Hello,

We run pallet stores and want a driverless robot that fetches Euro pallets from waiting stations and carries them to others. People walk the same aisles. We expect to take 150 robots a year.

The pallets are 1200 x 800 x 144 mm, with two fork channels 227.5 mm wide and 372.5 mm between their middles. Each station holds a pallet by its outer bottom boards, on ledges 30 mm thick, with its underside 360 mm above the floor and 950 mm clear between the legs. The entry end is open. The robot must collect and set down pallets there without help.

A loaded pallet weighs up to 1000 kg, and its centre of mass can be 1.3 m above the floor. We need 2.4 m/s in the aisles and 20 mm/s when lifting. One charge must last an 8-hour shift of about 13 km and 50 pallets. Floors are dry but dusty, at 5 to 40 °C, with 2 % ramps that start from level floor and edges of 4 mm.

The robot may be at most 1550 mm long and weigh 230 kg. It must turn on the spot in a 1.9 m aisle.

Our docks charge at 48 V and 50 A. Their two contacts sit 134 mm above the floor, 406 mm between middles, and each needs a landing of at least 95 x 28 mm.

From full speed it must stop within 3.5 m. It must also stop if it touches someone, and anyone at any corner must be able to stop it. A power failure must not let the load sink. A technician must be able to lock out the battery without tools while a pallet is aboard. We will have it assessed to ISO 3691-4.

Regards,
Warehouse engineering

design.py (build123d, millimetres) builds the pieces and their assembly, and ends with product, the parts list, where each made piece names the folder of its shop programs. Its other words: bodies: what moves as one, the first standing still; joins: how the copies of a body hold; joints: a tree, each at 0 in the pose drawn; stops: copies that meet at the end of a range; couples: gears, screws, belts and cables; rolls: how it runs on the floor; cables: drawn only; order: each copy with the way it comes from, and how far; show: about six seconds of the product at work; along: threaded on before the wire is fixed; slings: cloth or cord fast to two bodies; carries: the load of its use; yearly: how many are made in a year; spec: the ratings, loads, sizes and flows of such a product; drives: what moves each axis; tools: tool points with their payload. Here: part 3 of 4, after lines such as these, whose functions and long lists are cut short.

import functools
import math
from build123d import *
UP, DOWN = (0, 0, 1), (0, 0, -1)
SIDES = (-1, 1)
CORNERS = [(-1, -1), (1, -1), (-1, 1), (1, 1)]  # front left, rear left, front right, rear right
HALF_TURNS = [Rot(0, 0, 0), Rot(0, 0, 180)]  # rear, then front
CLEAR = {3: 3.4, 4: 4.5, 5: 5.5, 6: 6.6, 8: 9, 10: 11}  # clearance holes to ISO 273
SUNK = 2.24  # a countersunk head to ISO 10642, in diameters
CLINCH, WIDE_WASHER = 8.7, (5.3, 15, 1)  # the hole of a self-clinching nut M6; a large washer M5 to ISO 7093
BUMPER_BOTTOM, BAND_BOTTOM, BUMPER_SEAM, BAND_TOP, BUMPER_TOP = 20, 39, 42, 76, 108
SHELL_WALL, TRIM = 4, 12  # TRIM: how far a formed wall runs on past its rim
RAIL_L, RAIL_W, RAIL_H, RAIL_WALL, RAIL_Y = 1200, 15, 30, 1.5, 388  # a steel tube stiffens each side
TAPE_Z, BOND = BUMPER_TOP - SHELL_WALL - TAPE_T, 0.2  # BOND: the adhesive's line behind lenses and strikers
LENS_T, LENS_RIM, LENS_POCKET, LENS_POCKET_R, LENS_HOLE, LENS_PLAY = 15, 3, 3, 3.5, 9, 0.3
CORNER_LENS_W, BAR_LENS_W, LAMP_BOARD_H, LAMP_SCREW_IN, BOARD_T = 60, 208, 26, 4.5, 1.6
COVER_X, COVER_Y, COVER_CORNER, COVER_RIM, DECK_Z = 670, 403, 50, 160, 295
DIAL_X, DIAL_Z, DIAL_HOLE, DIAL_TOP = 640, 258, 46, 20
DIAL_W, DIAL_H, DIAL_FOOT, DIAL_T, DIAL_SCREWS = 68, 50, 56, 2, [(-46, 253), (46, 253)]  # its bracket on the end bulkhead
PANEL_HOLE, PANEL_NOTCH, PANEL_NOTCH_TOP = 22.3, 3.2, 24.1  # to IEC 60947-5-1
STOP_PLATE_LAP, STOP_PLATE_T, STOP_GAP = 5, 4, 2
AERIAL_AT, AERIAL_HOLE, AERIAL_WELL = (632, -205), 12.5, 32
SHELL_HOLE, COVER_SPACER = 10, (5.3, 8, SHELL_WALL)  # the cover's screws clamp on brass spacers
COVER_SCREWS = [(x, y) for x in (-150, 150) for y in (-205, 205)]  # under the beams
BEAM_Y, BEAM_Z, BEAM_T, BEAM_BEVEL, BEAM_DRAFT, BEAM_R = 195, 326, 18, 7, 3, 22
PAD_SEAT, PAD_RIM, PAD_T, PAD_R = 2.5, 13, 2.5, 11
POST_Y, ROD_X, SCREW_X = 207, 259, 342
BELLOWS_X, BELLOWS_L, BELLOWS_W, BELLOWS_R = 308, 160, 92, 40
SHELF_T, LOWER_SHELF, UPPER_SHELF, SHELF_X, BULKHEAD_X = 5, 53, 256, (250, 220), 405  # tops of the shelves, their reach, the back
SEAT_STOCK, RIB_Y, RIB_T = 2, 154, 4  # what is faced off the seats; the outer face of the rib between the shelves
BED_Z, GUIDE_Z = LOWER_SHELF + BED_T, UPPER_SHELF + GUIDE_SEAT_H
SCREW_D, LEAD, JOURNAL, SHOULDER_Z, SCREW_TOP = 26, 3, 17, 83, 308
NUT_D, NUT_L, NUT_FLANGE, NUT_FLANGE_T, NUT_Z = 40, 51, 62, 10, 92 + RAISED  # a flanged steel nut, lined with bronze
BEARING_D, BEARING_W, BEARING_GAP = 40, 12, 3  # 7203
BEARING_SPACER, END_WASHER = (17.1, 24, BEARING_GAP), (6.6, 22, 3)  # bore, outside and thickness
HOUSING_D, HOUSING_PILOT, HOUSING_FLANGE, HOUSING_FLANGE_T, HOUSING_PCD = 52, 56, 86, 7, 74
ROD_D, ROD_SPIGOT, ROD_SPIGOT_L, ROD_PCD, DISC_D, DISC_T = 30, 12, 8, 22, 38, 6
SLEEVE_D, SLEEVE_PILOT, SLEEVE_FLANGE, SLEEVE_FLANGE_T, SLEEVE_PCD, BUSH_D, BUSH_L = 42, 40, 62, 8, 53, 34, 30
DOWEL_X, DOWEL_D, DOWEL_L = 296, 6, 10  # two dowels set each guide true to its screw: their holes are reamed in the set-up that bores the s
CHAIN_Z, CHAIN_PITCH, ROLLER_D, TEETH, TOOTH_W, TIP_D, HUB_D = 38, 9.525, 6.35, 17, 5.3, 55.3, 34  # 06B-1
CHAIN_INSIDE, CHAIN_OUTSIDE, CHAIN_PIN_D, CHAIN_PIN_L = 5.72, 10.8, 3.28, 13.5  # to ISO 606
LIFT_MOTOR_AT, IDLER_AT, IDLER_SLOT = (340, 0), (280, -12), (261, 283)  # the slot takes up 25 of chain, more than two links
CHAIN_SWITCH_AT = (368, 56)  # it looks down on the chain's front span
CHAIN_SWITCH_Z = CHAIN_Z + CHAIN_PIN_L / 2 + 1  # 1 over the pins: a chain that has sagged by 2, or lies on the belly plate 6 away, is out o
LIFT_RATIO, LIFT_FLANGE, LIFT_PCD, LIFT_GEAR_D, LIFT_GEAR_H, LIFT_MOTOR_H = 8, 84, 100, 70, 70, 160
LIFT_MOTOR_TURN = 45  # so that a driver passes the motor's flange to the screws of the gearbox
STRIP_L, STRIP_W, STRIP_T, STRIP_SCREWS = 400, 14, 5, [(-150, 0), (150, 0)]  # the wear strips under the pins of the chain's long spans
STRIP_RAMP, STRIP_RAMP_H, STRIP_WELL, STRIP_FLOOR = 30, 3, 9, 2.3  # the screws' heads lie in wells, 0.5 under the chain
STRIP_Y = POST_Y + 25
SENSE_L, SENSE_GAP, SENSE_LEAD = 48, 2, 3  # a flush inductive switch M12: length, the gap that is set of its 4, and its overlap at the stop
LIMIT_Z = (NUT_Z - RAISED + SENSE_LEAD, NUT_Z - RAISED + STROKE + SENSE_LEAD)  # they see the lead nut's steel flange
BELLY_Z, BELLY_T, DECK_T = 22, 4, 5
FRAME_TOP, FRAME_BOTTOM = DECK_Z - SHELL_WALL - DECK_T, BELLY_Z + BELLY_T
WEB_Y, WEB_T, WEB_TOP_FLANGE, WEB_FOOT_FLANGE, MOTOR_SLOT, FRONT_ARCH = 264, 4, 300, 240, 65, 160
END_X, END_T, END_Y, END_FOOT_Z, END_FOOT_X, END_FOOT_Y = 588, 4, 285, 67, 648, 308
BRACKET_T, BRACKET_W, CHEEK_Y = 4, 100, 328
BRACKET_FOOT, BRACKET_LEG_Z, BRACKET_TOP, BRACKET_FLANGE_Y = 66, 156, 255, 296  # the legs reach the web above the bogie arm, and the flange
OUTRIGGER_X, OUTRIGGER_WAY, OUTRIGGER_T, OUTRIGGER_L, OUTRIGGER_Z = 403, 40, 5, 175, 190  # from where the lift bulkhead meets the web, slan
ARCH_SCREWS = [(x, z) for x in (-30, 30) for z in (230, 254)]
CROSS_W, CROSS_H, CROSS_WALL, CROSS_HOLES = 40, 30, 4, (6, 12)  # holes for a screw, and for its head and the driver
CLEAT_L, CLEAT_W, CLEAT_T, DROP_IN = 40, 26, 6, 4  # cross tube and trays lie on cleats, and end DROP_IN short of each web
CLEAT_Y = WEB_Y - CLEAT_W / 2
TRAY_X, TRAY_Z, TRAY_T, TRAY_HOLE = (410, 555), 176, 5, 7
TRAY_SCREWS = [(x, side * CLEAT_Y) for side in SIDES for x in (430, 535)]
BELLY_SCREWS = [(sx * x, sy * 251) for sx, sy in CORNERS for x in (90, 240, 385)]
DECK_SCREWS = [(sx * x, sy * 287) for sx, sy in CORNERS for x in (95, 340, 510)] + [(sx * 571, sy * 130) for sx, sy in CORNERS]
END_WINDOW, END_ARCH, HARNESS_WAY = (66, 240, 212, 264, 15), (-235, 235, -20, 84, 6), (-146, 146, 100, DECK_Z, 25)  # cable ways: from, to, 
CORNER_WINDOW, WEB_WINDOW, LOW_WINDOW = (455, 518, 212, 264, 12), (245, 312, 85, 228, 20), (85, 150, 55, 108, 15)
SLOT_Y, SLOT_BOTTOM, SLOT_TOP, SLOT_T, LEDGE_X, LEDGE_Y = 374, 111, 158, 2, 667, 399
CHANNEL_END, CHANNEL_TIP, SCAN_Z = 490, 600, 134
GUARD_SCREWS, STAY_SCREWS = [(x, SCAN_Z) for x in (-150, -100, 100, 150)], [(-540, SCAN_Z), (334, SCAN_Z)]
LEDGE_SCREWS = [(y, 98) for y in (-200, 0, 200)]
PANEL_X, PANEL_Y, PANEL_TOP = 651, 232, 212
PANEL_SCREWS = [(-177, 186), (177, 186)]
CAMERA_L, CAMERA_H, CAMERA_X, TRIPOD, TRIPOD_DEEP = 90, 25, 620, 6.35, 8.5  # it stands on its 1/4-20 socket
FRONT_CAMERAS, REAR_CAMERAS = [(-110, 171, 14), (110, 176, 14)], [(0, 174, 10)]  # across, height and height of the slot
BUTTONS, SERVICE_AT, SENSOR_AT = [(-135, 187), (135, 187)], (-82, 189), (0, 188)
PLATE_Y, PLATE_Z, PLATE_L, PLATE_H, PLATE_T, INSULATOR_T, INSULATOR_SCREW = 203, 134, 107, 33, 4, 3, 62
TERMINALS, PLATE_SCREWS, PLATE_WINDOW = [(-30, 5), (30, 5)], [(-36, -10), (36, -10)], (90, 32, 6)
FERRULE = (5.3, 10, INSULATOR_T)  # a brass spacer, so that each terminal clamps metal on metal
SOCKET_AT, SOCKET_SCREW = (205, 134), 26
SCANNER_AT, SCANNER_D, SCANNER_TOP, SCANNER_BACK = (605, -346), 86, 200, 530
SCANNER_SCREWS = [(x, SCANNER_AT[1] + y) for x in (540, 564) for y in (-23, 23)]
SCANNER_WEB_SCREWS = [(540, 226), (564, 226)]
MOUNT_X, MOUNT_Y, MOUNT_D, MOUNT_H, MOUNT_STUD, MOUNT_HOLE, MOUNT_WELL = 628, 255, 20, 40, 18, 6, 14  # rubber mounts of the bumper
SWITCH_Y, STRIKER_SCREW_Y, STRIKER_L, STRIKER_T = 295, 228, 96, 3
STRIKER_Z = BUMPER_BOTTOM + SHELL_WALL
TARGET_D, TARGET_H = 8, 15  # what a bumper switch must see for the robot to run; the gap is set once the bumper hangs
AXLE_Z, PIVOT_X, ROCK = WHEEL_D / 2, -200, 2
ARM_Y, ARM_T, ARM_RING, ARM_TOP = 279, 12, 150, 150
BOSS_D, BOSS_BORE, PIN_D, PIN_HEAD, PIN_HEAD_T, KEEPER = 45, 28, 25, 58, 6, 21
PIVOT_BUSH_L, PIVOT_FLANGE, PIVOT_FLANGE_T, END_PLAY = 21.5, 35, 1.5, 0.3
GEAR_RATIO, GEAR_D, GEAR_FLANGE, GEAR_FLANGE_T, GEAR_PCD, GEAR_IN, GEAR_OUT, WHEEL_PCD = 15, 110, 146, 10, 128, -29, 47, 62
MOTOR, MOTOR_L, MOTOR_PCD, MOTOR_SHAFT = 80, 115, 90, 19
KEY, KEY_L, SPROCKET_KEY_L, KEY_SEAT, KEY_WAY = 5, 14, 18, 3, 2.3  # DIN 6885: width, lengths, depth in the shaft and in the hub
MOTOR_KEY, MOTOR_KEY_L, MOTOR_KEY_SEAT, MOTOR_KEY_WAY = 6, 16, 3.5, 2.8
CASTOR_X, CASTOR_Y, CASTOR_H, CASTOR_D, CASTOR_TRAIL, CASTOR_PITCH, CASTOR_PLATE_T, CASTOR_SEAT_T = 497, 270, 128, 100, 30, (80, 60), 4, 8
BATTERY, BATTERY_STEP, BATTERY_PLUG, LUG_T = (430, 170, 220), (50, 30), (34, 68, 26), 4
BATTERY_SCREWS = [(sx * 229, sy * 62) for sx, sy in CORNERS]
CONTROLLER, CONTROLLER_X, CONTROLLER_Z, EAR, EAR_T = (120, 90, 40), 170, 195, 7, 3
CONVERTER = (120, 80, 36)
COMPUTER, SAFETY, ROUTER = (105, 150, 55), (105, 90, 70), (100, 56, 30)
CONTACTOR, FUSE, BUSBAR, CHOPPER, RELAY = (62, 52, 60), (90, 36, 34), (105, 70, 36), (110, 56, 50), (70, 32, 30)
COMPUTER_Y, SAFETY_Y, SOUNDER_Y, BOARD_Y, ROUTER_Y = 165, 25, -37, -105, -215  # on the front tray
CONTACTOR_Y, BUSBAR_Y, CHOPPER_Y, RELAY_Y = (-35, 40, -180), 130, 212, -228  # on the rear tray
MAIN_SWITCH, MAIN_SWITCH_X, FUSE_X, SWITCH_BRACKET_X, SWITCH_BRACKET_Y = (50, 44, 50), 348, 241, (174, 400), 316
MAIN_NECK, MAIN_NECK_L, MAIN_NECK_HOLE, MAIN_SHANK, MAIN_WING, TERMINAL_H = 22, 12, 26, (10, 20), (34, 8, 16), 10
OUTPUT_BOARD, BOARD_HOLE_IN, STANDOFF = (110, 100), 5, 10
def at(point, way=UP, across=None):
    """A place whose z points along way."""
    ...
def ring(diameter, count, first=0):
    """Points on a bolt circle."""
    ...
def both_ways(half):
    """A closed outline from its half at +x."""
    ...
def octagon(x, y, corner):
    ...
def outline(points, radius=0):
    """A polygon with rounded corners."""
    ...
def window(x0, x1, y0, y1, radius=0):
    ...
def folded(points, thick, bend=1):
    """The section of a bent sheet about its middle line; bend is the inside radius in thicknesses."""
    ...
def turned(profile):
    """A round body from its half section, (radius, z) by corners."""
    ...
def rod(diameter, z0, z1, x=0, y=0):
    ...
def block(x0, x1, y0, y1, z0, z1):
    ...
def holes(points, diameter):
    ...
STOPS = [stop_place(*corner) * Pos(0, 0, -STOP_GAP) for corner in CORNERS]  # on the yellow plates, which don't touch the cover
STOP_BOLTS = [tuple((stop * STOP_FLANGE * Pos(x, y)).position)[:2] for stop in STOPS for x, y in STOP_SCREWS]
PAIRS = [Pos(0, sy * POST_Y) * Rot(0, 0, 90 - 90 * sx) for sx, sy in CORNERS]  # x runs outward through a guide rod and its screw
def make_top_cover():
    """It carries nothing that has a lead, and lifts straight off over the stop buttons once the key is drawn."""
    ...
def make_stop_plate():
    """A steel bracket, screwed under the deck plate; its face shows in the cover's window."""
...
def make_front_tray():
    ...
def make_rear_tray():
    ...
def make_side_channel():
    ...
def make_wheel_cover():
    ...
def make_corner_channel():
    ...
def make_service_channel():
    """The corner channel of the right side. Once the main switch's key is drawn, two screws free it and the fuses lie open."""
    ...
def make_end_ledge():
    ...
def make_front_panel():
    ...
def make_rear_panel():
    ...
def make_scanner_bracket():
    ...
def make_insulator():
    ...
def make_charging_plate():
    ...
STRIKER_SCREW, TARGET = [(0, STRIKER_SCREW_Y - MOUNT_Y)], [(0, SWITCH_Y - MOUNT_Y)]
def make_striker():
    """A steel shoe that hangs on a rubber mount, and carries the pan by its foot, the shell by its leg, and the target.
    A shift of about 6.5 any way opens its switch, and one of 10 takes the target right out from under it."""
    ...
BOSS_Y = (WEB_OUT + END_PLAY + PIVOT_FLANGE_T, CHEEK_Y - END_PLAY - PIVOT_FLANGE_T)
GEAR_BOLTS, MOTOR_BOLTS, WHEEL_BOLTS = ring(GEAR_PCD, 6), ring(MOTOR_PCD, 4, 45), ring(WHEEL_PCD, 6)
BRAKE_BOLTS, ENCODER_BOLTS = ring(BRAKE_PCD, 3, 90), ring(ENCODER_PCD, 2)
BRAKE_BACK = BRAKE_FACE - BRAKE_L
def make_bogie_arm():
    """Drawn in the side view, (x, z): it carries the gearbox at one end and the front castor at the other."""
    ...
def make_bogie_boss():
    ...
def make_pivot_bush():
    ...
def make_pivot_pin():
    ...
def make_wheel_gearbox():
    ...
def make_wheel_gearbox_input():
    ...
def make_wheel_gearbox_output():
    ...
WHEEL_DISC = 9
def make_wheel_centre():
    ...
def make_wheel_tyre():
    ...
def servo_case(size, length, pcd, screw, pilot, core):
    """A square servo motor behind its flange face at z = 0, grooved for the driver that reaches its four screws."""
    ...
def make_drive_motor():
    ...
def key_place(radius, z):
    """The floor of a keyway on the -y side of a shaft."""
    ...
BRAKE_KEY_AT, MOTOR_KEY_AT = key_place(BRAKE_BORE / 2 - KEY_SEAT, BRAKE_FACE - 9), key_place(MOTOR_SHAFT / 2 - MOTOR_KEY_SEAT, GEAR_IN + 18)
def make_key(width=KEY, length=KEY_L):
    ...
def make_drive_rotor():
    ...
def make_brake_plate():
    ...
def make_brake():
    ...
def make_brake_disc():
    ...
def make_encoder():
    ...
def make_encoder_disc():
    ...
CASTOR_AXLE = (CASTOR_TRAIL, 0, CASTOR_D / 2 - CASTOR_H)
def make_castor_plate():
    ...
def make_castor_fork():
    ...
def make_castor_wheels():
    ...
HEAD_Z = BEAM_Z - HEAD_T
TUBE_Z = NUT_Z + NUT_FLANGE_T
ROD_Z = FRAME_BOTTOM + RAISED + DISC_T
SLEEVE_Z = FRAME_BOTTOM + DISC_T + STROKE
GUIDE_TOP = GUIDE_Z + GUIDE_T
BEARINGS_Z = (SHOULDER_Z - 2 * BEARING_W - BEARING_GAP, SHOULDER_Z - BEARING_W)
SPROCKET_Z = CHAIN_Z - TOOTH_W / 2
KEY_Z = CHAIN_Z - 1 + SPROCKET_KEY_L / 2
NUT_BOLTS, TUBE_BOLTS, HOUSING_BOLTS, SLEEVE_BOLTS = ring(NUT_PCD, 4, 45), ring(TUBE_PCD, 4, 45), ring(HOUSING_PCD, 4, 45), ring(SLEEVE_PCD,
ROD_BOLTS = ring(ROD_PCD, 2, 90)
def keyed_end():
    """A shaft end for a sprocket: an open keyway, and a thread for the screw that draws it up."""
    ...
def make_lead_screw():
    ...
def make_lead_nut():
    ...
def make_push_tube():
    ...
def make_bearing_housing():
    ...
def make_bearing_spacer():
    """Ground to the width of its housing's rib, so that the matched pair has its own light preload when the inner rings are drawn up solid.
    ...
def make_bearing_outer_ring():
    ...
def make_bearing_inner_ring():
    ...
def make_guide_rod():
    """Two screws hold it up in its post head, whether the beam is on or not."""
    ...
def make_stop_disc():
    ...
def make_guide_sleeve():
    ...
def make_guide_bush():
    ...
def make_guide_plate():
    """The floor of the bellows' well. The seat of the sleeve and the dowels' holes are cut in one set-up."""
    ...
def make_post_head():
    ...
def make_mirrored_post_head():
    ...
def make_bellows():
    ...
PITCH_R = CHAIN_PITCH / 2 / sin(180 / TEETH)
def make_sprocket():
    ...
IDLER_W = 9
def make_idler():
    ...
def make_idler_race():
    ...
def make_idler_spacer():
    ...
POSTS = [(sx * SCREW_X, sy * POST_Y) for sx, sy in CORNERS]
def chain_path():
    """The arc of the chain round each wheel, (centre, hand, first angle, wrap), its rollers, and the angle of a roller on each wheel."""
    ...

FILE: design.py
def make_chain():
    arcs, rollers, _ = chain_path()
    half = [(ROLLER_D / 2, CHAIN_INSIDE / 2), (CHAIN_PIN_D / 2, CHAIN_INSIDE / 2), (CHAIN_PIN_D / 2, CHAIN_PIN_L / 2), (0, CHAIN_PIN_L / 2)]
    roller = turned([(r, -z) for r, z in reversed(half)] + half)  # on its pin
    with BuildPart() as chain:  # its side plates are drawn as two bands
        with BuildSketch(Plane.XY.offset(CHAIN_INSIDE / 2), Plane.XY.offset(-CHAIN_OUTSIDE / 2)):
            for out, mode in ((4.1, Mode.ADD), (-4.1, Mode.SUBTRACT)):
                with BuildLine():
                    bends = [CenterArc(centre, PITCH_R + hand * out, first, hand * wrap) for centre, hand, first, wrap in arcs]
                    for one, other in zip(bends, bends[1:] + bends[:1]):
                        Line(one @ 1, other @ 0)
                make_face(mode=mode)
        extrude(amount=(CHAIN_OUTSIDE - CHAIN_INSIDE) / 2, dir=UP)
        add([Pos(p) * roller for p in rollers])
    return chain.part


LIFT_BOLTS, LIFT_MOTOR_BOLTS = ring(LIFT_PCD, 4, 45), ring(MOTOR_PCD, 4, 45 + LIFT_MOTOR_TURN)
LIFT_GEAR_TOP = LOWER_SHELF + LIFT_GEAR_H


def make_lift_gearbox():
    z, top = LOWER_SHELF, LIFT_GEAR_TOP
    with BuildPart() as case:
        with BuildSketch(Plane.XY.offset(z)):
            RectangleRounded(LIFT_FLANGE, LIFT_FLANGE, 6)
            add(holes(LIFT_BOLTS, CLEAR[5]), mode=Mode.SUBTRACT)
        extrude(amount=7)
        add([rod(HOUSING_PILOT, z - 4, z), rod(LIFT_GEAR_D, z, top)])
        with BuildSketch(Plane.XY.offset(top)):
            add(outline(octagon(MOTOR / 2, MOTOR / 2, 4)), rotation=LIFT_MOTOR_TURN)
        extrude(amount=-20)
        add(turned([(0, z - 4), (19, z - 4), (19, z + 3), (12.55, z + 3), (12.55, z + 15.9), (21, z + 15.9), (21, z + 34.1), (15.05, z + 34.1), (15.05, top - 20.1), (20, top - 20.1), (20, top - 13.9),
                    (15.05, top - 13.9), (15.05, top - 3), (35.05, top - 3), (35.05, top), (0, top)]), mode=Mode.SUBTRACT)
        add([rod(5, top - 12, top, *bolt) for bolt in LIFT_MOTOR_BOLTS], mode=Mode.SUBTRACT)
    return case.part


def make_lift_gearbox_output():
    with BuildPart() as shaft:
        add(keyed_end())
        add([rod(25, BEARINGS_Z[0], LOWER_SHELF + 16), rod(40, LOWER_SHELF + 16, LOWER_SHELF + 34)])
    return shaft.part


def make_lift_gearbox_input():
    low, top = LOWER_SHELF + 34.5, LIFT_GEAR_TOP
    with BuildPart() as shaft:
        add(turned([(0, low), (15, low), (15, top - 20), (19, top - 20), (19, top - 14), (15, top - 14), (15, top - 5), (MOTOR_SHAFT / 2, top - 5), (MOTOR_SHAFT / 2, top - 32), (0, top - 32)]))
        add(block(-MOTOR_KEY / 2, MOTOR_KEY / 2, 0, MOTOR_SHAFT / 2 + MOTOR_KEY_WAY, top - 30, top), mode=Mode.SUBTRACT)
    return shaft.part


def make_lift_motor():
    with BuildPart() as motor:  # with its brake and encoder under the cap
        add(servo_case(MOTOR, LIFT_MOTOR_H, MOTOR_PCD, 5, 70, 45))
        add(rod(20.1, 3, 5 - LIFT_MOTOR_H), mode=Mode.SUBTRACT)
        for z in (-95, -130):  # power and feedback sockets
            add(block(-MOTOR / 2, -MOTOR / 2 - 22, -14, 14, z, z + 28))
    return motor.part


LIFT_KEY_AT = key_place(MOTOR_SHAFT / 2 - MOTOR_KEY_SEAT, 18)


def make_lift_rotor():
    back = 15 - LIFT_MOTOR_H
    with BuildPart() as rotor:
        add(turned([(0, 30), (MOTOR_SHAFT / 2, 30), (MOTOR_SHAFT / 2, 3), (10, 3), (10, -20), (22.5, -20), (22.5, back), (10, back), (10, back - 9), (0, back - 9)]))
        add(LIFT_KEY_AT * make_key(MOTOR_KEY, MOTOR_KEY_L), mode=Mode.SUBTRACT)
    return rotor.part


# ================================================================ Sensors, controls and electrics

def make_scanner():
    """It hangs upside down: the case in the top cover, the cone of its window in the slot."""
    with BuildPart() as scanner:
        with BuildSketch(Plane.XY.offset(SLOT_TOP + 1)):
            Circle(SCANNER_D / 2)
            add(window(SCANNER_BACK - SCANNER_AT[0], 0, -SCANNER_D / 2, SCANNER_D / 2))
        extrude(amount=SCANNER_TOP - SLOT_TOP - 1)
        low = SLOT_BOTTOM + 4
        add(turned([(0, low), (SCANNER_D / 2 - 2, low), (SCANNER_D / 2, low + 2), (SCANNER_D / 2, low + 9), (SCANNER_D / 2 - 2, low + 9), (29, SLOT_TOP + 1), (0, SLOT_TOP + 1)]))
        add([rod(5, SCANNER_TOP - 10, SCANNER_TOP, x - SCANNER_AT[0], y - SCANNER_AT[1]) for x, y in SCANNER_SCREWS], mode=Mode.SUBTRACT)
    return scanner.part


def make_camera():
    with BuildPart() as camera:
        with BuildSketch(Plane.YZ):
            add(window(-CAMERA_L / 2, CAMERA_L / 2, 0, CAMERA_H, 8))
        extrude(amount=CAMERA_H)
        with BuildSketch(Plane.YZ.offset(CAMERA_H)):  # two imagers, the projector and the colour lens
            add(holes([(y, 15) for y in (-32, -17, 8, 32)], 8))
        extrude(amount=-1, mode=Mode.SUBTRACT)
        add(rod(TRIPOD, 0, TRIPOD_DEEP, CAMERA_H / 2), mode=Mode.SUBTRACT)
    return camera.part


def panel_part(head, high, thread, deep):
    """Anything round that a nut holds in a panel hole: its head on z = 0, its threaded body behind."""
    with BuildPart() as part:
        add(rod(head, 0, high))
        chamfer(part.edges().sort_by(Axis.Z)[-1], min(1, high / 3))
        add(rod(thread, -deep, 0))
    return part.part


def make_panel_nut(thread):
    with BuildPart() as nut:
        with BuildSketch():
            RegularPolygon(thread / 2 + 2, 6, major_radius=False)
            Circle(thread / 2, mode=Mode.SUBTRACT)
        extrude(amount=-4)
    return nut.part


def make_inductive_switch():
    with BuildPart() as switch:  # its face lies on z = 0
        add(rod(12, 0, SENSE_L))
    return switch.part


def make_range_sensor():
    return panel_part(15, 2, 12, 30)


def make_aerial():
    return panel_part(28, SHELL_WALL + 4, 12, 16)


def make_sounder():
    return panel_part(29, 10, 22, 40)


def panel_lug():
    """It lies in the notch of a panel hole."""
    return block(0.1 - PANEL_NOTCH / 2, PANEL_NOTCH / 2 - 0.1, 0, PANEL_NOTCH_TOP - PANEL_HOLE / 2 - 0.4, 0, -1.5)


def make_stop_body():
    with BuildPart() as body:
        add([panel_part(27, 13, 22, 18), panel_lug()])
        add(rod(18, 6, 13), mode=Mode.SUBTRACT)
    return body.part

def make_stop_head():
    with BuildPart() as head:
        add(rod(30, 16, 34))
        fillet(head.edges().sort_by(Axis.Z)[-1], 2.5)
        add([rod(2, 16, 30, *flute) for flute in ring(31, 12)], mode=Mode.SUBTRACT)
        add(rod(18, 10, 16))
        with BuildSketch(Plane.XY.offset(34)):
            Circle(9)
            Circle(8, mode=Mode.SUBTRACT)
        extrude(amount=-0.4, mode=Mode.SUBTRACT)
    return head.part


def make_contact_block():
    with BuildPart() as contacts:
        add(block(-14.5, 14.5, -14.5, 14.5, -12, -19))
        add([block(-19, 19, side * 0.2, side * 10, -19, -44) for side in SIDES])
        add(rod(22, 0, -18), mode=Mode.SUBTRACT)
    return contacts.part


BLADE_W, BLADE_T, BLADE_END = 7, 2, -10


def make_key_switch():
    with BuildPart() as switch:
        add([panel_part(28, 5, 22, 38), rod(15, 5, 9), panel_lug()])
        add(block(-BLADE_T / 2, BLADE_T / 2, -BLADE_W / 2, BLADE_W / 2, BLADE_END, 9), mode=Mode.SUBTRACT)
    return switch.part


def make_switch_key():
    eye, ring_r = 32, 11
    with BuildPart() as key:
        with BuildSketch(Plane.YZ):
            add([window(-BLADE_W / 2, BLADE_W / 2, BLADE_END, 20), holes([(0, 27)], 21)])
            add(holes([(0, eye)], 5), mode=Mode.SUBTRACT)
        extrude(amount=BLADE_T / 2, both=True)
        with Locations((0, -2 - ring_r, eye)):  # its ring is drawn fast to it
            Torus(ring_r, 0.8)
    return key.part


def make_status_lamp():
    with BuildPart() as lamp:
        add(rod(DIAL_HOLE - 2, 0, 9))
        fillet(lamp.edges().sort_by(Axis.Z)[-1], 6)
        add(rod(22, -36, 0))
    return lamp.part


def make_push_button():
    with BuildPart() as button:
        add(panel_part(22, 2, 19, 30))
        with BuildSketch(Plane.XY.offset(2)):
            Circle(8.5)
            Circle(7.5, mode=Mode.SUBTRACT)
        extrude(amount=-1, mode=Mode.SUBTRACT)
    return button.part


def make_service_socket():
    with BuildPart() as socket:  # with its cap on
        add(panel_part(20, 17, 19, 22))
        with BuildSketch():
            RegularPolygon(12, 6, major_radius=False)
        extrude(amount=6)
        add(rod(5, 17, 20))
        with BuildSketch(Plane.YZ):  # the cap's strap
            add(folded([(0, 17.5), (-24, 17.5), (-24, 3), (-11, 3)], 1, bend=5))
        extrude(amount=1.5, both=True)
    return socket.part


def make_charging_socket():
    with BuildPart() as socket:
        with BuildSketch():
            SlotOverall(2 * SOCKET_SCREW + 14, 28)
            add(holes([(side * SOCKET_SCREW, 0) for side in SIDES], CLEAR[4]), mode=Mode.SUBTRACT)
        extrude(amount=3)
        with BuildSketch(Plane.XY.offset(-18)):
            SlotOverall(39, 19)
        extrude(amount=24)
        add([rod(11, -8, 6, side * 10) for side in SIDES], mode=Mode.SUBTRACT)
    return socket.part


def make_rubber_mount():
    with BuildPart() as mount:
        add([rod(MOUNT_D, 0, MOUNT_H), rod(6, -MOUNT_STUD, 0)])
        add(rod(6, MOUNT_H - MOUNT_HOLE, MOUNT_H), mode=Mode.SUBTRACT)
    return mount.part


def make_battery():
    """It is screwed down from above, and lifts out by its two handles."""
    (length, width, high), (step, drop), (plug, wide, tall) = BATTERY, BATTERY_STEP, BATTERY_PLUG
    with BuildPart() as battery:
        extrude(window(-length / 2, length / 2, -width / 2, width / 2, 8), amount=high)
        with BuildSketch():  # its lugs
            with Locations(*BATTERY_SCREWS):
                RectangleRounded(30, 24, 3)
                Circle(CLEAR[5] / 2, mode=Mode.SUBTRACT)
        extrude(amount=LUG_T)
        add(block(length / 2 - step, length / 2, -width / 2, width / 2, high - drop, high), mode=Mode.SUBTRACT)  # the step for its socket
        add(block(length / 2 - step, length / 2 - plug, -wide / 2, wide / 2, high - drop, high - drop + tall))
        with BuildSketch(Plane.YZ.offset(-120), Plane.YZ.offset(104)):
            add(folded(both_ways([(50, high), (50, high + 28)]), 4))
        extrude(amount=16, dir=(1, 0, 0))
    return battery.part


def make_battery_plug():
    """It is drawn only to change the battery; the main switch isolates the robot from outside."""
    (long, wide, tall), end, floor = BATTERY_PLUG, BATTERY[0] / 2, BATTERY[2] - BATTERY_STEP[1]
    with BuildPart() as plug:
        add(block(end - long, end, -wide / 2, wide / 2, floor, floor + tall))
        with BuildSketch(Plane.YZ.offset(end - 14)):  # its grip
            add(folded(both_ways([(wide / 2 - 4, floor + tall), (wide / 2 - 4, floor + tall + 24)]), 4))
        extrude(amount=10, dir=(1, 0, 0))
    return plug.part


def case(size, fins=0, sockets=()):
    """A bought box on z = 0 with an ear at each end; sockets, (x, y, length, width), stand on its lid."""
    length, width, high = size
    with BuildPart() as box:
        extrude(window(-length / 2, length / 2, -width / 2, width / 2, 3), amount=high)
        with BuildSketch():
            RectangleRounded(length + 4 * EAR, min(width, 30), 3)
            add(holes([(side * (length / 2 + EAR), 0) for side in SIDES], CLEAR[4]), mode=Mode.SUBTRACT)
        extrude(amount=EAR_T)
        for k in range(fins):
            y = (k - (fins - 1) / 2) * 8
            add(block(-length / 2, length / 2 - 35, y - 2, y + 2, high - 8, high), mode=Mode.SUBTRACT)
        for x, y, long, wide in sockets:
            add(block(x - long / 2, x + long / 2, y - wide / 2, y + wide / 2, high, high + 12))
    return box.part


def make_controller():
    return case(CONTROLLER, 9, [(44, y, 22, 22) for y in (-28, 0, 28)])


def make_converter():
    return case(CONVERTER, 8, [(44, y, 22, 22) for y in (-20, 20)])


def make_computer():
    return case(COMPUTER, 16, [(36, y, 20, 40) for y in (-48, 0, 48)])


def make_safety_controller():
    return case(SAFETY, 0, [(x, 0, 18, 80) for x in (-38, 38)])


def make_router():
    return case(ROUTER, 0, [(x, 0, 18, 36) for x in (-32, 32)])


def make_contactor():
    return case(CONTACTOR, 0, [(x, 0, 18, 30) for x in (-18, 18)])


def wall_case(size):
    """A case for an upright wall: y is up, and its shrouded terminals lie along the top."""
    length, width, high = size
    with BuildPart() as box:
        add([case(size), block(3 - length / 2, length / 2 - 3, width / 2, width / 2 + TERMINAL_H, 4, high - 4)])
    return box.part


def make_fuse_box():
    return wall_case(FUSE)


MAIN_MOUTH = MAIN_SWITCH[2] + MAIN_NECK_L


def make_main_switch():
    with BuildPart() as switch:  # its neck reaches through the slot's wall
        add([wall_case(MAIN_SWITCH), rod(MAIN_NECK, MAIN_SWITCH[2], MAIN_MOUTH)])
        add(rod(MAIN_SHANK[0], MAIN_MOUTH - MAIN_SHANK[1], MAIN_MOUTH), mode=Mode.SUBTRACT)
    return switch.part


def make_main_key():
    """A quarter turn parts the battery from all else, and only then does the key come out. It stays inside the slot, out of the scanners' view."""
    long, thick, high = MAIN_WING
    with BuildPart() as key:
        add(rod(MAIN_SHANK[0], MAIN_MOUTH - MAIN_SHANK[1], MAIN_MOUTH + high / 2))
        with BuildSketch(SIDE_PLANE):
            add(window(-long / 2, long / 2, MAIN_MOUTH + 1, MAIN_MOUTH + 1 + high, 5))
            add(holes([(10, MAIN_MOUTH + 1 + high / 2)], 7), mode=Mode.SUBTRACT)  # for the ring of a lock-out tag
        extrude(amount=thick / 2, both=True)
    return key.part


def make_busbar():
    return case(BUSBAR, 0, [(x, 0, 22, 62) for x in (-34, 34)])


def make_chopper():
    return case(CHOPPER, 5, [(40, 0, 18, 24)])


def make_relay():
    return case(RELAY, 0, [(x, 0, 18, 24) for x in (-20, 20)])


def make_output_board():
    return bare_board(*OUTPUT_BOARD, BOARD_HOLES)


def make_standoff():
    with BuildPart() as standoff:
        with BuildSketch():
            RegularPolygon(2.75, 6, major_radius=False)
        extrude(amount=STANDOFF)
        add(rod(3, -5, 0))
        add(rod(3, STANDOFF - 7, STANDOFF), mode=Mode.SUBTRACT)
    return standoff.part


# ================================================================ Standard fasteners

def shank(size, length, top=0):
    return [(size / 2, top), (size / 2, 0.1 * size - length), (0.4 * size, -length), (0, -length)]


def socket_screw(profile, key, top, deep):
    with BuildPart() as screw:
        add(turned(profile))
        with BuildSketch(Plane.XY.offset(top)):
            RegularPolygon(key / 2, 6, major_radius=False)
        extrude(amount=-deep, mode=Mode.SUBTRACT)
    return screw.part


def make_cap_screw(size, length):  # ISO 4762
    head, key = {3: (5.5, 2.5), 4: (7, 3), 5: (8.5, 4), 6: (10, 5), 8: (13, 6)}[size]
    return socket_screw([(0, size), (0.45 * head, size), (head / 2, 0.9 * size), (head / 2, 0), *shank(size, length)], key, size, 0.55 * size)


def make_button_screw(size, length):  # ISO 7380
    head, key = {3: (5.7, 2), 4: (7.6, 2.5), 5: (9.5, 3), 6: (10.5, 4), TRIPOD: (11.1, 4), 8: (14, 5), 10: (17.5, 6)}[size]
    high = 0.55 * size
    return socket_screw([(0, high), (0.24 * head, high), (0.45 * head, 0.4 * high), (head / 2, 0.15 * high), (head / 2, 0), *shank(size, length)], key, high, 0.6 * high)


def make_sunk_screw(size, length):  # ISO 10642
    key = {3: 2, 4: 2.5, 5: 3, 6: 4, 8: 5}[size]
    return socket_screw([(0, 0), (SUNK * size / 2, 0), *shank(size, length, (1 - SUNK) * size / 2)], key, 0, 0.44 * size)


def make_hex_screw(length):  # ISO 4017 M8
    with BuildPart() as screw:
        with BuildSketch():
            RegularPolygon(13 / 2, 6, major_radius=False)
        extrude(amount=5.3)
        add(turned([(0, 0), *shank(8, length)]))
    return screw.part


def make_lock_nut(size):  # ISO 7040
    flats, high, top = {3: (5.5, 2.4, 4), 5: (8, 4.7, 6.2), 6: (10, 5.2, 7), 10: (16, 8.4, 11.4)}[size]
    with BuildPart() as nut:
        with BuildSketch():
            RegularPolygon(flats / 2, 6, major_radius=False)
        extrude(amount=high)
        add(turned([(0, high), (0.47 * flats, high), (0.4 * flats, top), (0, top)]))
        add(rod(size, 0, top), mode=Mode.SUBTRACT)
    return nut.part


def make_dowel():  # ISO 2338
    end, r = DOWEL_D / 10, DOWEL_D / 2
    return turned([(0, 0), (r - end, 0), (r, end), (r, DOWEL_L - end), (r - end, DOWEL_L), (0, DOWEL_L)])


def make_clinch_nut():
    return turned([(3, -0.9), (CLINCH / 2, -0.9), (CLINCH / 2, 0), (5.5, 0), (5.5, 4), (3, 4)])


def make_washer(bore, outside, thick):
    return turned([(bore / 2, 0), (outside / 2, 0), (outside / 2, thick), (bore / 2, thick)])


# ================================================================ Places

HERE, FLIP = Location(), Rot(180, 0, 0)
REAR, FRONT = HALF_TURNS
DRIVES = [at((0, side * (ARM_Y + ARM_T), AXLE_Z), (0, side, 0), (side, 0, 0)) for side in SIDES]
PINS = [at((PIVOT_X, side * (CHEEK_Y + BRACKET_T), AXLE_Z), (0, side, 0), (-side, 0, 0)) for side in SIDES]
PIVOT_BUSHES = [at((PIVOT_X, side * y, AXLE_Z), (0, side * way, 0)) for side in SIDES for y, way in ((BOSS_Y[0] - PIVOT_FLANGE_T, 1), (BOSS_Y[1] + PIVOT_FLANGE_T, -1))]
CASTORS = [Pos(sx * CASTOR_X, sy * CASTOR_Y, CASTOR_H) for sx, sy in CORNERS]
SCREWS = [pair * Pos(SCREW_X, 0) for pair in PAIRS]
RODS = [pair * Pos(ROD_X, 0) for pair in PAIRS]
*SPINDLES, IDLER = [Pos(*centre) * Rot(0, 0, chain_path()[2][centre]) for centre in (*POSTS, LIFT_MOTOR_AT, IDLER_AT)]  # each with a tooth gap on a roller
LIFT_AXIS = Pos(*LIFT_MOTOR_AT) * Rot(0, 0, LIFT_MOTOR_TURN)
LIFT_MOTOR_PLACE = LIFT_AXIS * Pos(0, 0, LIFT_GEAR_TOP) * FLIP
BEAMS = [turn * Pos(0, BEAM_Y, BEAM_Z) for turn in (FRONT, REAR)]  # left, right
PAD_SEATS = [beam * Pos(0, 0, BEAM_T + PAD_SEAT) for beam in BEAMS]
DECK = [turn * Pos(0, 0, DECK_Z) for turn in HALF_TURNS]
ON_WEB = [at((sx * CONTROLLER_X, sy * WEB_Y, CONTROLLER_Z), (0, -sy, 0), UP) for sx, sy in ((1, -1), (1, 1), (-1, -1), (-1, 1))]  # left drive, right drive, lift, converter
LIMITS = [at((SCREW_X, WEB_OUT, z), (0, 1, 0)) for z in LIMIT_Z]
STRIPS = [Pos(0, side * STRIP_Y, FRAME_BOTTOM) for side in SIDES]
MOUNTS = [turn * Pos(MOUNT_X, side * MOUNT_Y) * Rot(0, 0, 90 - 90 * side) for turn in HALF_TURNS for side in SIDES]  # y runs outward to the switch
STRIKERS = [turn * Pos(0, side * MOUNT_Y) for turn in HALF_TURNS for side in SIDES]
AERIAL = Pos(*AERIAL_AT, FRAME_TOP + DECK_T)
CHAIN_SWITCH = FRONT * Pos(*CHAIN_SWITCH_AT)
CROSS_Z = FRAME_TOP - CROSS_H
BRACKETS = [Pos(PIVOT_X, 0) * turn for turn in (FRONT, REAR)]
PIVOT_RIBS = [Pos(-SHELF_X[0] - RIB_T / 2, 0) * turn * Location(Plane.YZ) for turn in (FRONT, REAR)]
OUTRIGGERS = [Pos(sx * OUTRIGGER_X, sy * OUTRIGGER_Y) * Rot(0, 0, sy * (90 - sx * (90 - OUTRIGGER_WAY))) * Rot(90, 0, 0) for sx, sy in CORNERS]
STAYS = [turn * Pos(x, 0) * Rot(0, 0, 180) for turn in HALF_TURNS for x, _ in STAY_SCREWS]
MAIN_PLACE, FUSE_PLACE = [at((x, SWITCH_BRACKET_Y, SCAN_Z), (0, 1, 0), (-1, 0, 0)) for x in (MAIN_SWITCH_X, FUSE_X)]
CLEATS = [Pos(x, side * CLEAT_Y, z - CLEAT_T) for side in SIDES for x, z in [(0, CROSS_Z), *[(sx * x, TRAY_Z - TRAY_T) for sx in SIDES for x, _ in TRAY_SCREWS[:2]]]]


def on_end(turn, x, y, z):
    """On an end wall or panel: z outward, y up."""
    return turn * at((x, y, z), (1, 0, 0), (0, 1, 0))


def on_tray(turn, y):
    return turn * Pos(TRAY_MIDDLE, y, TRAY_Z)


def spread(places, points, z, turn=HERE):
    """A pattern of points at height z in each of the places."""
    return [place * Pos(x, y, z) * turn for place in places for x, y in points]


PLATES = [on_end(FRONT, END_OUT, side * PLATE_Y, PLATE_Z) for side in SIDES]
SOCKET = on_end(REAR, END_OUT, *SOCKET_AT)
CAMERAS = [turn * Pos(CAMERA_X, y, SLOT_TOP) for turn, cameras in ((REAR, REAR_CAMERAS), (FRONT, FRONT_CAMERAS)) for y, _, _ in cameras]
REAR_FITTINGS = [on_end(REAR, PANEL_X, *point) for point in (*BUTTONS, SERVICE_AT)]
SENSOR = on_end(FRONT, PANEL_X, *SENSOR_AT)
DIALS = [on_end(turn, DIAL_X, 0, DIAL_Z) for turn in (FRONT, REAR)]
BOARD = on_tray(FRONT, BOARD_Y)
SOUNDER = on_tray(FRONT, SOUNDER_Y) * Pos(0, 0, -TRAY_T) * FLIP  # it faces the floor
CENTRE = [(0, 0)]


def copies(places, piece):
    return [place * piece for place in places]


if __name__ == "__main__":
    assembly = Compound(children=[
        HERE * make_left_web(),  # Left web-1
        HERE * make_right_web(),  # Right web-1
        *copies(HALF_TURNS, make_lift_bulkhead()),  # Lift bulkhead
        *copies(spread(SCREWS, CENTRE, LOWER_SHELF), make_screw_seat()),  # Screw seat
        *copies(spread(PAIRS, GUIDE_SCREWS, UPPER_SHELF), make_guide_seat()),  # Guide seat
        *copies(spread(PAIRS, DOWELS, UPPER_SHELF), make_dowel_seat()),  # Dowel seat
        *copies([turn * Pos(0, y) * Rot(90, 0, 0) for turn in HALF_TURNS for y in (RIB_T - RIB_Y, RIB_Y)], make_shelf_rib()),  # Shelf rib
        *copies(CLEATS, make_cleat()),  # Cleat
        REAR * make_rear_bulkhead(),  # Rear bulkhead-1
        FRONT * make_front_bulkhead(),  # Front bulkhead-1
        Pos(0, 0, CROSS_Z + CROSS_H / 2) * make_cross_tube(),  # Cross tube-1
        *copies(spread([HERE], CROSS_SCREWS, CROSS_Z + CROSS_WALL), make_button_screw(5, 10)),  # Tube screw
        *copies(BRACKETS, make_pivot_bracket()),  # Pivot bracket
        *copies([place * Pos(0, 0, z) for place in BRACKETS for z in (BRACKET_LEG_Z, BRACKET_TOP - BRACKET_T)], make_pivot_gusset()),  # Pivot gusset
        *copies(PIVOT_RIBS, make_pivot_rib()),  # Pivot rib
        *copies([FRONT, REAR], make_wheel_arch()),  # Wheel arch
        *copies(OUTRIGGERS, make_outrigger()),  # Outrigger
        *copies(STAYS, make_wall_stay()),  # Wall stay
        HERE * make_switch_bracket(),  # Switch bracket-1
        *copies(CASTORS[1::2], make_rear_castor_seat()),  # Rear castor seat
        *copies(spread([HERE], BELLY_SCREWS, FRAME_BOTTOM + WEB_T), make_clinch_nut()),  # Belly nut
        *copies(spread([HERE], DECK_SCREWS, FRAME_TOP - WEB_T, FLIP), make_clinch_nut()),  # Deck nut
        Pos(0, 0, BELLY_Z) * make_belly_plate(),  # Belly plate-1
        *copies(spread([HERE], BELLY_SCREWS, BELLY_Z, FLIP), make_button_screw(6, 14)),  # Belly screw
        *copies(STRIPS, make_wear_strip()),  # Wear strip
        *copies(spread(STRIPS, STRIP_SCREWS, STRIP_FLOOR), make_button_screw(4, 6)),  # Strip screw
        Pos(0, 0, FRAME_TOP) * make_deck_plate(),  # Deck plate-1
        *copies(spread([HERE], DECK_SCREWS, FRAME_TOP + DECK_T), make_sunk_screw(6, 14)),  # Deck screw
        *copies([on_end(turn, END_X, y, 0) for turn in HALF_TURNS for y in (-END_WINDOW[0] - END_WINDOW[1], 0)], make_edge_guard(END_WINDOW, END_T)),  # Window guard
        *copies([on_end(turn, END_X, 0, 0) for turn in HALF_TURNS], make_edge_guard(END_ARCH, END_T, low=END_FOOT_Z + 2 * END_T + 1)),  # Arch guard
        *copies([on_end(turn, BULKHEAD_X - SHELF_T, 0, 0) for turn in HALF_TURNS], make_edge_guard(HARNESS_WAY, SHELF_T, high=UPPER_SHELF - 3 * SHELF_T)),  # Harness guard
        *copies([turn * Location(SIDE_PLANE.offset(WEB_Y)) for turn in HALF_TURNS], make_edge_guard(CORNER_WINDOW, WEB_T)),  # Corner guard
        Location(SIDE_PLANE.offset(-WEB_OUT)) * make_edge_guard(WEB_WINDOW, WEB_T),  # Web guard-1

        *copies([Pos(0, y) * Rot(90, 0, 0) for y in (-ARM_Y, ARM_Y + ARM_T)], make_bogie_arm()),  # Bogie arm
        *copies([at((PIVOT_X, side * BOSS_Y[0], AXLE_Z), (0, side, 0)) for side in SIDES], make_bogie_boss()),  # Bogie boss
        *copies(CASTORS[::2], make_front_castor_seat()),  # Front castor seat
        *copies(PIVOT_BUSHES, make_pivot_bush()),  # Pivot bush
        *copies(PINS, make_pivot_pin()),  # Pivot pin
        *copies(spread(PINS, [(0, KEEPER)], PIN_HEAD_T), make_cap_screw(4, 10)),  # Keeper screw
        *copies(DRIVES, make_wheel_gearbox()),  # Wheel gearbox
        *copies(DRIVES, make_wheel_gearbox_input()),  # Wheel gearbox input
        *copies(DRIVES, make_wheel_gearbox_output()),  # Wheel gearbox output
        *copies(spread(DRIVES, GEAR_BOLTS, GEAR_FLANGE_T), make_cap_screw(8, 20)),  # Gearbox screw
        *copies(DRIVES, make_wheel_centre()),  # Wheel centre
        *copies(DRIVES, make_wheel_tyre()),  # Tyre
        *copies(spread(DRIVES, WHEEL_BOLTS, GEAR_OUT + WHEEL_DISC), make_button_screw(8, 20)),  # Wheel screw
        *copies(DRIVES, make_drive_motor()),  # Drive motor
        *copies(DRIVES, make_drive_rotor()),  # Drive rotor
        *copies(spread(DRIVES, MOTOR_BOLTS, GEAR_IN - 10, FLIP), make_cap_screw(5, 20)),  # Motor screw
        *copies([drive * MOTOR_KEY_AT for drive in DRIVES], make_key(MOTOR_KEY, MOTOR_KEY_L)),  # Motor key
        *copies([drive * BRAKE_KEY_AT for drive in DRIVES], make_key()),  # Brake key
        *copies(DRIVES, make_brake_plate()),  # Brake plate
        *copies(DRIVES, make_brake()),  # Brake
        *copies(DRIVES, make_brake_disc()),  # Brake disc
        *copies(spread(DRIVES, BRAKE_BOLTS, BRAKE_BACK, FLIP), make_cap_screw(4, 50)),  # Brake screw
        *copies(DRIVES, make_encoder()),  # Encoder
        *copies(DRIVES, make_encoder_disc()),  # Encoder disc
        *copies(spread(DRIVES, ENCODER_BOLTS, BRAKE_BACK - 2, FLIP), make_cap_screw(3, 8)),  # Encoder screw
        *copies(CASTORS, make_castor_plate()),  # Castor plate
        *copies(CASTORS, make_castor_fork()),  # Castor fork
        *copies([castor * at(CASTOR_AXLE, (0, 1, 0)) for castor in CASTORS], make_castor_wheels()),  # Castor wheels
        *copies(spread(CASTORS, CASTOR_BOLTS, -CASTOR_PLATE_T, FLIP), make_hex_screw(12)),  # Castor screw

        *copies(spread(SCREWS, CENTRE, BED_Z), make_bearing_housing()),  # Bearing housing
        *copies(spread(SCREWS, HOUSING_BOLTS, BED_Z + HOUSING_FLANGE_T), make_cap_screw(5, 16)),  # Housing screw
        *copies([screw * Pos(0, 0, z) for screw in SCREWS for z in BEARINGS_Z], make_bearing_outer_ring()),  # Bearing outer ring
        *copies([screw * Pos(0, 0, z) for screw in SCREWS for z in BEARINGS_Z], make_bearing_inner_ring()),  # Bearing inner ring
        *copies(spread(SCREWS, CENTRE, BEARINGS_Z[0] + BEARING_W), make_bearing_spacer()),  # Bearing spacer
        *copies(SPINDLES[:4], make_lead_screw()),  # Lead screw
        *copies(spread(SCREWS, CENTRE, NUT_Z), make_lead_nut()),  # Lead nut
        *copies(spread(SCREWS, NUT_BOLTS, NUT_Z, FLIP), make_cap_screw(6, 20)),  # Nut screw
        *copies(spread(SCREWS, CENTRE, TUBE_Z), make_push_tube()),  # Push tube
        *copies(spread(SPINDLES, CENTRE, CHAIN_Z), make_sprocket()),  # Sprocket
        *copies([spindle * at((JOURNAL / 2 - KEY_SEAT, 0, KEY_Z), (1, 0, 0), (0, 1, 0)) for spindle in SPINDLES], make_key(KEY, SPROCKET_KEY_L)),  # Sprocket key
        *copies(spread(SPINDLES, CENTRE, SPROCKET_Z - END_WASHER[2]), make_washer(*END_WASHER)),  # Sprocket washer
        *copies(spread(SPINDLES, CENTRE, SPROCKET_Z - END_WASHER[2], FLIP), make_button_screw(6, 16)),  # Sprocket screw
        Pos(0, 0, CHAIN_Z) * make_chain(),  # Chain-1
        IDLER * Pos(0, 0, CHAIN_Z) * make_idler(),  # Idler-1
        IDLER * Pos(0, 0, CHAIN_Z) * make_idler_race(),  # Idler race-1
        IDLER * Pos(0, 0, CHAIN_Z + IDLER_W / 2) * make_idler_spacer(),  # Idler spacer-1
        IDLER * Pos(0, 0, CHAIN_Z - IDLER_W / 2) * FLIP * make_button_screw(10, 35),  # Idler bolt-1
        IDLER * Pos(0, 0, LOWER_SHELF) * make_washer(10.5, 20, 2),  # Idler washer-1
        IDLER * Pos(0, 0, LOWER_SHELF + 2) * make_lock_nut(10),  # Idler nut-1
        Pos(*LIFT_MOTOR_AT) * make_lift_gearbox(),  # Lift gearbox-1
        SPINDLES[4] * make_lift_gearbox_output(),  # Lift gearbox output-1
        LIFT_AXIS * make_lift_gearbox_input(),  # Lift gearbox input-1
        *copies(spread([Pos(*LIFT_MOTOR_AT)], LIFT_BOLTS, LOWER_SHELF + 7), make_cap_screw(5, 12)),  # Lift gearbox screw
        LIFT_MOTOR_PLACE * make_lift_motor(),  # Lift motor-1
        LIFT_MOTOR_PLACE * make_lift_rotor(),  # Lift rotor-1
        LIFT_MOTOR_PLACE * LIFT_KEY_AT * make_key(MOTOR_KEY, MOTOR_KEY_L),  # Lift motor key-1
        *copies(spread([LIFT_MOTOR_PLACE], MOTOR_BOLTS, -10, FLIP), make_cap_screw(5, 20)),  # Lift motor screw
        *copies(spread(PAIRS, CENTRE, GUIDE_Z), make_guide_plate()),  # Guide plate
        *copies(spread(PAIRS, DOWELS, UPPER_SHELF), make_dowel()),  # Guide dowel
        *copies(spread(PAIRS, GUIDE_SCREWS, GUIDE_TOP), make_button_screw(5, 12)),  # Guide plate screw
        *copies(spread(RODS, CENTRE, SLEEVE_Z), make_guide_sleeve()),  # Guide sleeve
        *copies(spread(RODS, SLEEVE_BOLTS, GUIDE_TOP), make_sunk_screw(5, 12)),  # Sleeve screw
        *copies([guide * Pos(0, 0, z) for guide in RODS for z in (SLEEVE_Z, GUIDE_TOP - BUSH_L)], make_guide_bush()),  # Guide bush
        *copies(spread(RODS, CENTRE, ROD_Z), make_guide_rod()),  # Guide rod
        *copies(spread(RODS, CENTRE, ROD_Z - DISC_T, FLIP), make_stop_disc()),  # Stop disc
        *copies(spread(RODS, CENTRE, ROD_Z - DISC_T, FLIP), make_sunk_screw(6, 20)),  # Disc screw
        *copies(spread(PAIRS, [(BELLOWS_X, 0)], GUIDE_TOP), make_bellows()),  # Bellows
        *copies(spread(PAIRS[::3], CENTRE, HEAD_Z), make_post_head()),  # Post head
        *copies(spread(PAIRS[1:3], CENTRE, HEAD_Z), make_mirrored_post_head()),  # Mirrored post head
        *copies(spread(SCREWS, TUBE_BOLTS, BEAM_Z), make_sunk_screw(4, 20)),  # Head screw
        *copies(spread(RODS, ROD_BOLTS, BEAM_Z), make_sunk_screw(4, 20)),  # Spigot screw
        *copies(spread(LIMITS, CENTRE, POST_Y + NUT_FLANGE / 2 + SENSE_GAP - WEB_OUT), make_inductive_switch()),  # Limit switch

        *copies(spread(LIMITS, CENTRE, 4), make_panel_nut(12)),  # Limit switch nut
        CHAIN_SWITCH * Pos(0, 0, CHAIN_SWITCH_Z) * make_inductive_switch(),  # Chain switch-1
        CHAIN_SWITCH * Pos(0, 0, LOWER_SHELF + 4) * make_panel_nut(12),  # Chain switch nut-1

        *copies(BEAMS, make_beam()),  # Beam
        *copies(BEAMS, make_beam_edge()),  # Beam edge
        *copies(PAD_SEATS, make_end_pad_left()),  # End pad left
        *copies(PAD_SEATS, make_end_pad_right()),  # End pad right
        *copies(PAD_SEATS, make_middle_pad()),  # Middle pad
        *copies(spread(BEAMS, BEAM_SCREWS, BEAM_T - BEAM_SCREW_SINK), make_cap_screw(6, 20)),  # Beam screw
        *copies(spread(BEAMS, ROD_SCREWS, BEAM_T - ROD_SCREW_SINK), make_cap_screw(6, 20)),  # Rod screw

        Pos(0, 0, FRAME_BOTTOM) * make_battery(),  # Battery-1
        Pos(0, 0, FRAME_BOTTOM) * make_battery_plug(),  # Battery plug-1
        *copies(spread([HERE], BATTERY_SCREWS, FRAME_BOTTOM + LUG_T), make_cap_screw(5, 8)),  # Battery screw
        *copies(ON_WEB[:3], make_controller()),  # Motor controller
        ON_WEB[3] * make_converter(),  # Converter-1
        *copies(spread(ON_WEB, [(side * (CONTROLLER[0] / 2 + EAR), 0) for side in SIDES], EAR_T), make_cap_screw(4, 8)),  # Controller screw
        REAR * make_rear_tray(),  # Rear tray-1
        FRONT * make_front_tray(),  # Front tray-1
        *copies(spread(HALF_TURNS, TRAY_SCREWS, TRAY_Z), make_washer(*WIDE_WASHER)),  # Tray washer
        *copies(spread(HALF_TURNS, TRAY_SCREWS, TRAY_Z + WIDE_WASHER[2]), make_cap_screw(5, 12)),  # Tray screw
        SOUNDER * make_sounder(),  # Sounder-1
        SOUNDER * Pos(0, 0, -TRAY_T) * make_panel_nut(22),  # Sounder nut-1
        on_tray(FRONT, COMPUTER_Y) * make_computer(),  # Computer-1
        on_tray(FRONT, SAFETY_Y) * make_safety_controller(),  # Safety controller-1
        on_tray(FRONT, ROUTER_Y) * make_router(),  # Router-1
        BOARD * Pos(0, 0, STANDOFF) * make_output_board(),  # Output board-1
        *copies(spread([BOARD], BOARD_HOLES, 0), make_standoff()),  # Standoff
        *copies(spread([BOARD], BOARD_HOLES, STANDOFF + BOARD_T), make_button_screw(3, 6)),  # Board screw
        *copies([on_tray(REAR, y) for y in CONTACTOR_Y], make_contactor()),  # Contactor
        on_tray(REAR, BUSBAR_Y) * make_busbar(),  # Distribution block-1
        on_tray(REAR, CHOPPER_Y) * make_chopper(),  # Brake chopper-1
        on_tray(REAR, RELAY_Y) * make_relay(),  # Pre-charge relay-1
        *copies(spread([REAR], REAR_EARS, TRAY_Z + EAR_T) + spread([FRONT], FRONT_EARS, TRAY_Z + EAR_T), make_cap_screw(4, 8)),  # Case screw
        FUSE_PLACE * make_fuse_box(),  # Fuse box-1
        MAIN_PLACE * make_main_switch(),  # Main switch-1
        MAIN_PLACE * make_main_key(),  # Main key-1
        *copies([at((x, SWITCH_BRACKET_Y + EAR_T, z), (0, 1, 0)) for x, z in SWITCH_EARS], make_cap_screw(4, 8)),  # Switch screw

        *copies([turn * Pos(0, -GUARD_Y) * Rot(90, 0, 0) for turn in HALF_TURNS], make_wheel_guard()),  # Wheel guard
        *copies([turn * at((x, -GUARD_Y - END_T, z), (0, -1, 0)) for turn in HALF_TURNS for x, z in ARCH_SCREWS], make_button_screw(5, 10)),  # Arch screw
        *copies(HALF_TURNS, make_side_channel()),  # Side channel
        *copies(HALF_TURNS, make_wheel_cover()),  # Wheel cover
        REAR * make_corner_channel(),  # Corner channel-1
        FRONT * make_service_channel(),  # Service channel-1
        *copies([turn * at((x, -SLOT_Y, z), (0, -1, 0)) for turn in HALF_TURNS for x, z in CHANNEL_SCREWS], make_button_screw(4, 6)),  # Channel screw
        *copies(HALF_TURNS, make_end_ledge()),  # End ledge
        *copies([on_end(turn, END_OUT + SLOT_T, *point) for turn in HALF_TURNS for point in LEDGE_SCREWS], make_button_screw(4, 6)),  # Ledge screw
        REAR * make_rear_panel(),  # Rear panel-1
        FRONT * make_front_panel(),  # Front panel-1
        *copies([on_end(turn, END_OUT + SLOT_T, *point) for turn in HALF_TURNS for point in PANEL_SCREWS], make_button_screw(4, 6)),  # Panel screw
        *copies(CAMERAS, make_camera()),  # Camera
        *copies(spread(CAMERAS, [(CAMERA_H / 2, 0)], -SLOT_T, FLIP), make_button_screw(TRIPOD, 9.5)),  # Camera screw
        *copies(REAR_FITTINGS[:2], make_push_button()),  # Push button
        REAR_FITTINGS[2] * make_service_socket(),  # Service socket-1
        *copies(spread(REAR_FITTINGS, CENTRE, -SLOT_T), make_panel_nut(19)),  # Button nut
        SENSOR * make_range_sensor(),  # Range sensor-1
        *copies([SENSOR * Pos(0, 0, -SLOT_T), AERIAL * Pos(0, 0, -DECK_T)], make_panel_nut(12)),  # Small nut
        *copies(PLATES, make_insulator()),  # Insulator
        *copies(spread(PLATES, [(side * INSULATOR_SCREW, 0) for side in SIDES], INSULATOR_T), make_button_screw(4, 8)),  # Insulator screw
        *copies(spread(PLATES, CENTRE, INSULATOR_T), make_charging_plate()),  # Charging plate
        *copies(spread(PLATES, TERMINALS, INSULATOR_T + PLATE_T), make_sunk_screw(5, 16)),  # Terminal screw
        *copies(spread(PLATES, TERMINALS, 0), make_washer(*FERRULE)),  # Terminal spacer
        *copies(spread(PLATES, TERMINALS, 0, FLIP), make_washer(*WIDE_WASHER)),  # Terminal washer
        *copies(spread(PLATES, TERMINALS, -WIDE_WASHER[2], FLIP), make_lock_nut(5)),  # Terminal nut
        *copies(spread(PLATES, PLATE_SCREWS, INSULATOR_T + PLATE_T), make_sunk_screw(3, 12)),  # Plate screw
        *copies(spread(PLATES, PLATE_SCREWS, 0, FLIP), make_lock_nut(3)),  # Plate nut
        SOCKET * make_charging_socket(),  # Charging socket-1
        *copies(spread([SOCKET], [(side * SOCKET_SCREW, 0) for side in SIDES], 3), make_button_screw(4, 8)),  # Socket screw
        *copies(spread(HALF_TURNS, [SCANNER_AT], 0), make_scanner()),  # Scanner
        *copies(HALF_TURNS, make_scanner_bracket()),  # Scanner bracket
        *copies(spread(HALF_TURNS, SCANNER_SCREWS, SCANNER_TOP + END_T), make_button_screw(5, 12)),  # Scanner screw
        *copies([turn * at((x, -WEB_OUT - END_T, z), (0, -1, 0)) for turn in HALF_TURNS for x, z in SCANNER_WEB_SCREWS], make_cap_screw(4, 8)),  # Bracket screw

        HERE * make_bumper_shell(),  # Bumper shell-1
        HERE * make_bumper_pan(),  # Bumper pan-1
        *copies([Pos(0, side * RAIL_Y, TAPE_Z - RAIL_H / 2) for side in SIDES], make_bumper_rail()),  # Bumper rail
        *copies([Pos(0, side * RAIL_Y, TAPE_Z) for side in SIDES], make_rail_tape()),  # Rail tape
        *copies(spread(HALF_TURNS, CENTRE, BUMPER_TOP), make_bumper_lip()),  # Bumper lip
        *copies(spread(MOUNTS, CENTRE, END_FOOT_Z, FLIP), make_rubber_mount()),  # Rubber mount
        *copies(spread(MOUNTS, CENTRE, END_FOOT_Z + END_T), make_lock_nut(6)),  # Mount nut
        *copies(spread(MOUNTS, CENTRE, STRIKER_Z, FLIP), make_button_screw(6, 8)),  # Bumper screw
        *copies(STRIKERS, make_striker()),  # Striker
        *copies(spread(MOUNTS, STRIKER_SCREW, BUMPER_BOTTOM, FLIP), make_sunk_screw(4, 8)),  # Striker screw
        *copies(spread(MOUNTS, TARGET, STRIKER_Z + STRIKER_T), make_washer(4, TARGET_D, TARGET_H)),  # Target
        *copies(spread(MOUNTS, TARGET, BUMPER_BOTTOM, FLIP), make_sunk_screw(4, 20)),  # Target screw
        *copies(spread(MOUNTS, TARGET, STRIKER_Z + STRIKER_T + TARGET_H + SENSE_GAP), make_inductive_switch()),  # Bumper switch
        *copies(spread(MOUNTS, TARGET, END_FOOT_Z + END_T + 4), make_panel_nut(12)),  # Bumper switch nut
        *copies(CORNER_LAMPS, make_corner_lens()),  # Corner lens
        *copies(LIGHT_BARS, make_bar_lens()),  # Bar lens
        *copies(spread(CORNER_LAMPS, CENTRE, -LENS_T - BOARD_T), make_corner_board()),  # Corner board
        *copies(spread(LIGHT_BARS, CENTRE, -LENS_T - BOARD_T), make_bar_board()),  # Bar board
        *copies(spread(CORNER_LAMPS, lamp_screws(CORNER_LENS_W), -LENS_T - BOARD_T, FLIP) + spread(LIGHT_BARS, lamp_screws(BAR_LENS_W), -LENS_T - BOARD_T, FLIP), make_button_screw(3, 8)),  # Lamp screw

        HERE * make_top_cover(),  # Top cover-1
        *copies(spread([HERE], COVER_SCREWS, DECK_Z - SHELL_WALL), make_washer(*COVER_SPACER)),  # Cover spacer
        *copies(spread([HERE], COVER_SCREWS, DECK_Z), make_washer(*WIDE_WASHER)),  # Cover washer
        *copies(spread([HERE], COVER_SCREWS, DECK_Z + WIDE_WASHER[2]), make_button_screw(5, 10)),  # Cover screw
        *copies(DECK, make_corner_patch_left()),  # Corner patch left
        *copies(DECK, make_corner_patch_right()),  # Corner patch right
        *copies(DECK, make_side_patch()),  # Side patch
        *copies(DECK, make_end_patch()),  # End patch
        DECK[0] * make_middle_patch(),  # Middle patch-1
        *copies(STOPS, make_stop_plate()),  # Stop plate
        *copies(spread([HERE], STOP_BOLTS, FRAME_TOP + DECK_T), make_sunk_screw(5, 10)),  # Stop screw
        *copies(STOPS, make_stop_body()),  # Stop body
        *copies(STOPS, make_stop_head()),  # Stop head
        *copies(STOPS, make_contact_block()),  # Stop contacts
        *copies(DIALS, make_dial_plate()),  # Dial plate
        *copies([on_end(turn, END_OUT + DIAL_T, *point) for turn in (FRONT, REAR) for point in DIAL_SCREWS], make_button_screw(4, 6)),  # Dial screw
        DIALS[0] * make_status_lamp(),  # Status lamp-1
        DIALS[1] * make_key_switch(),  # Key switch-1
        DIALS[1] * make_switch_key(),  # Switch key-1
        *copies(spread(STOPS, CENTRE, -STOP_PLATE_T) + spread(DIALS, CENTRE, -DIAL_T), make_panel_nut(22)),  # Ring nut
        AERIAL * make_aerial(),  # Aerial-1
    ])
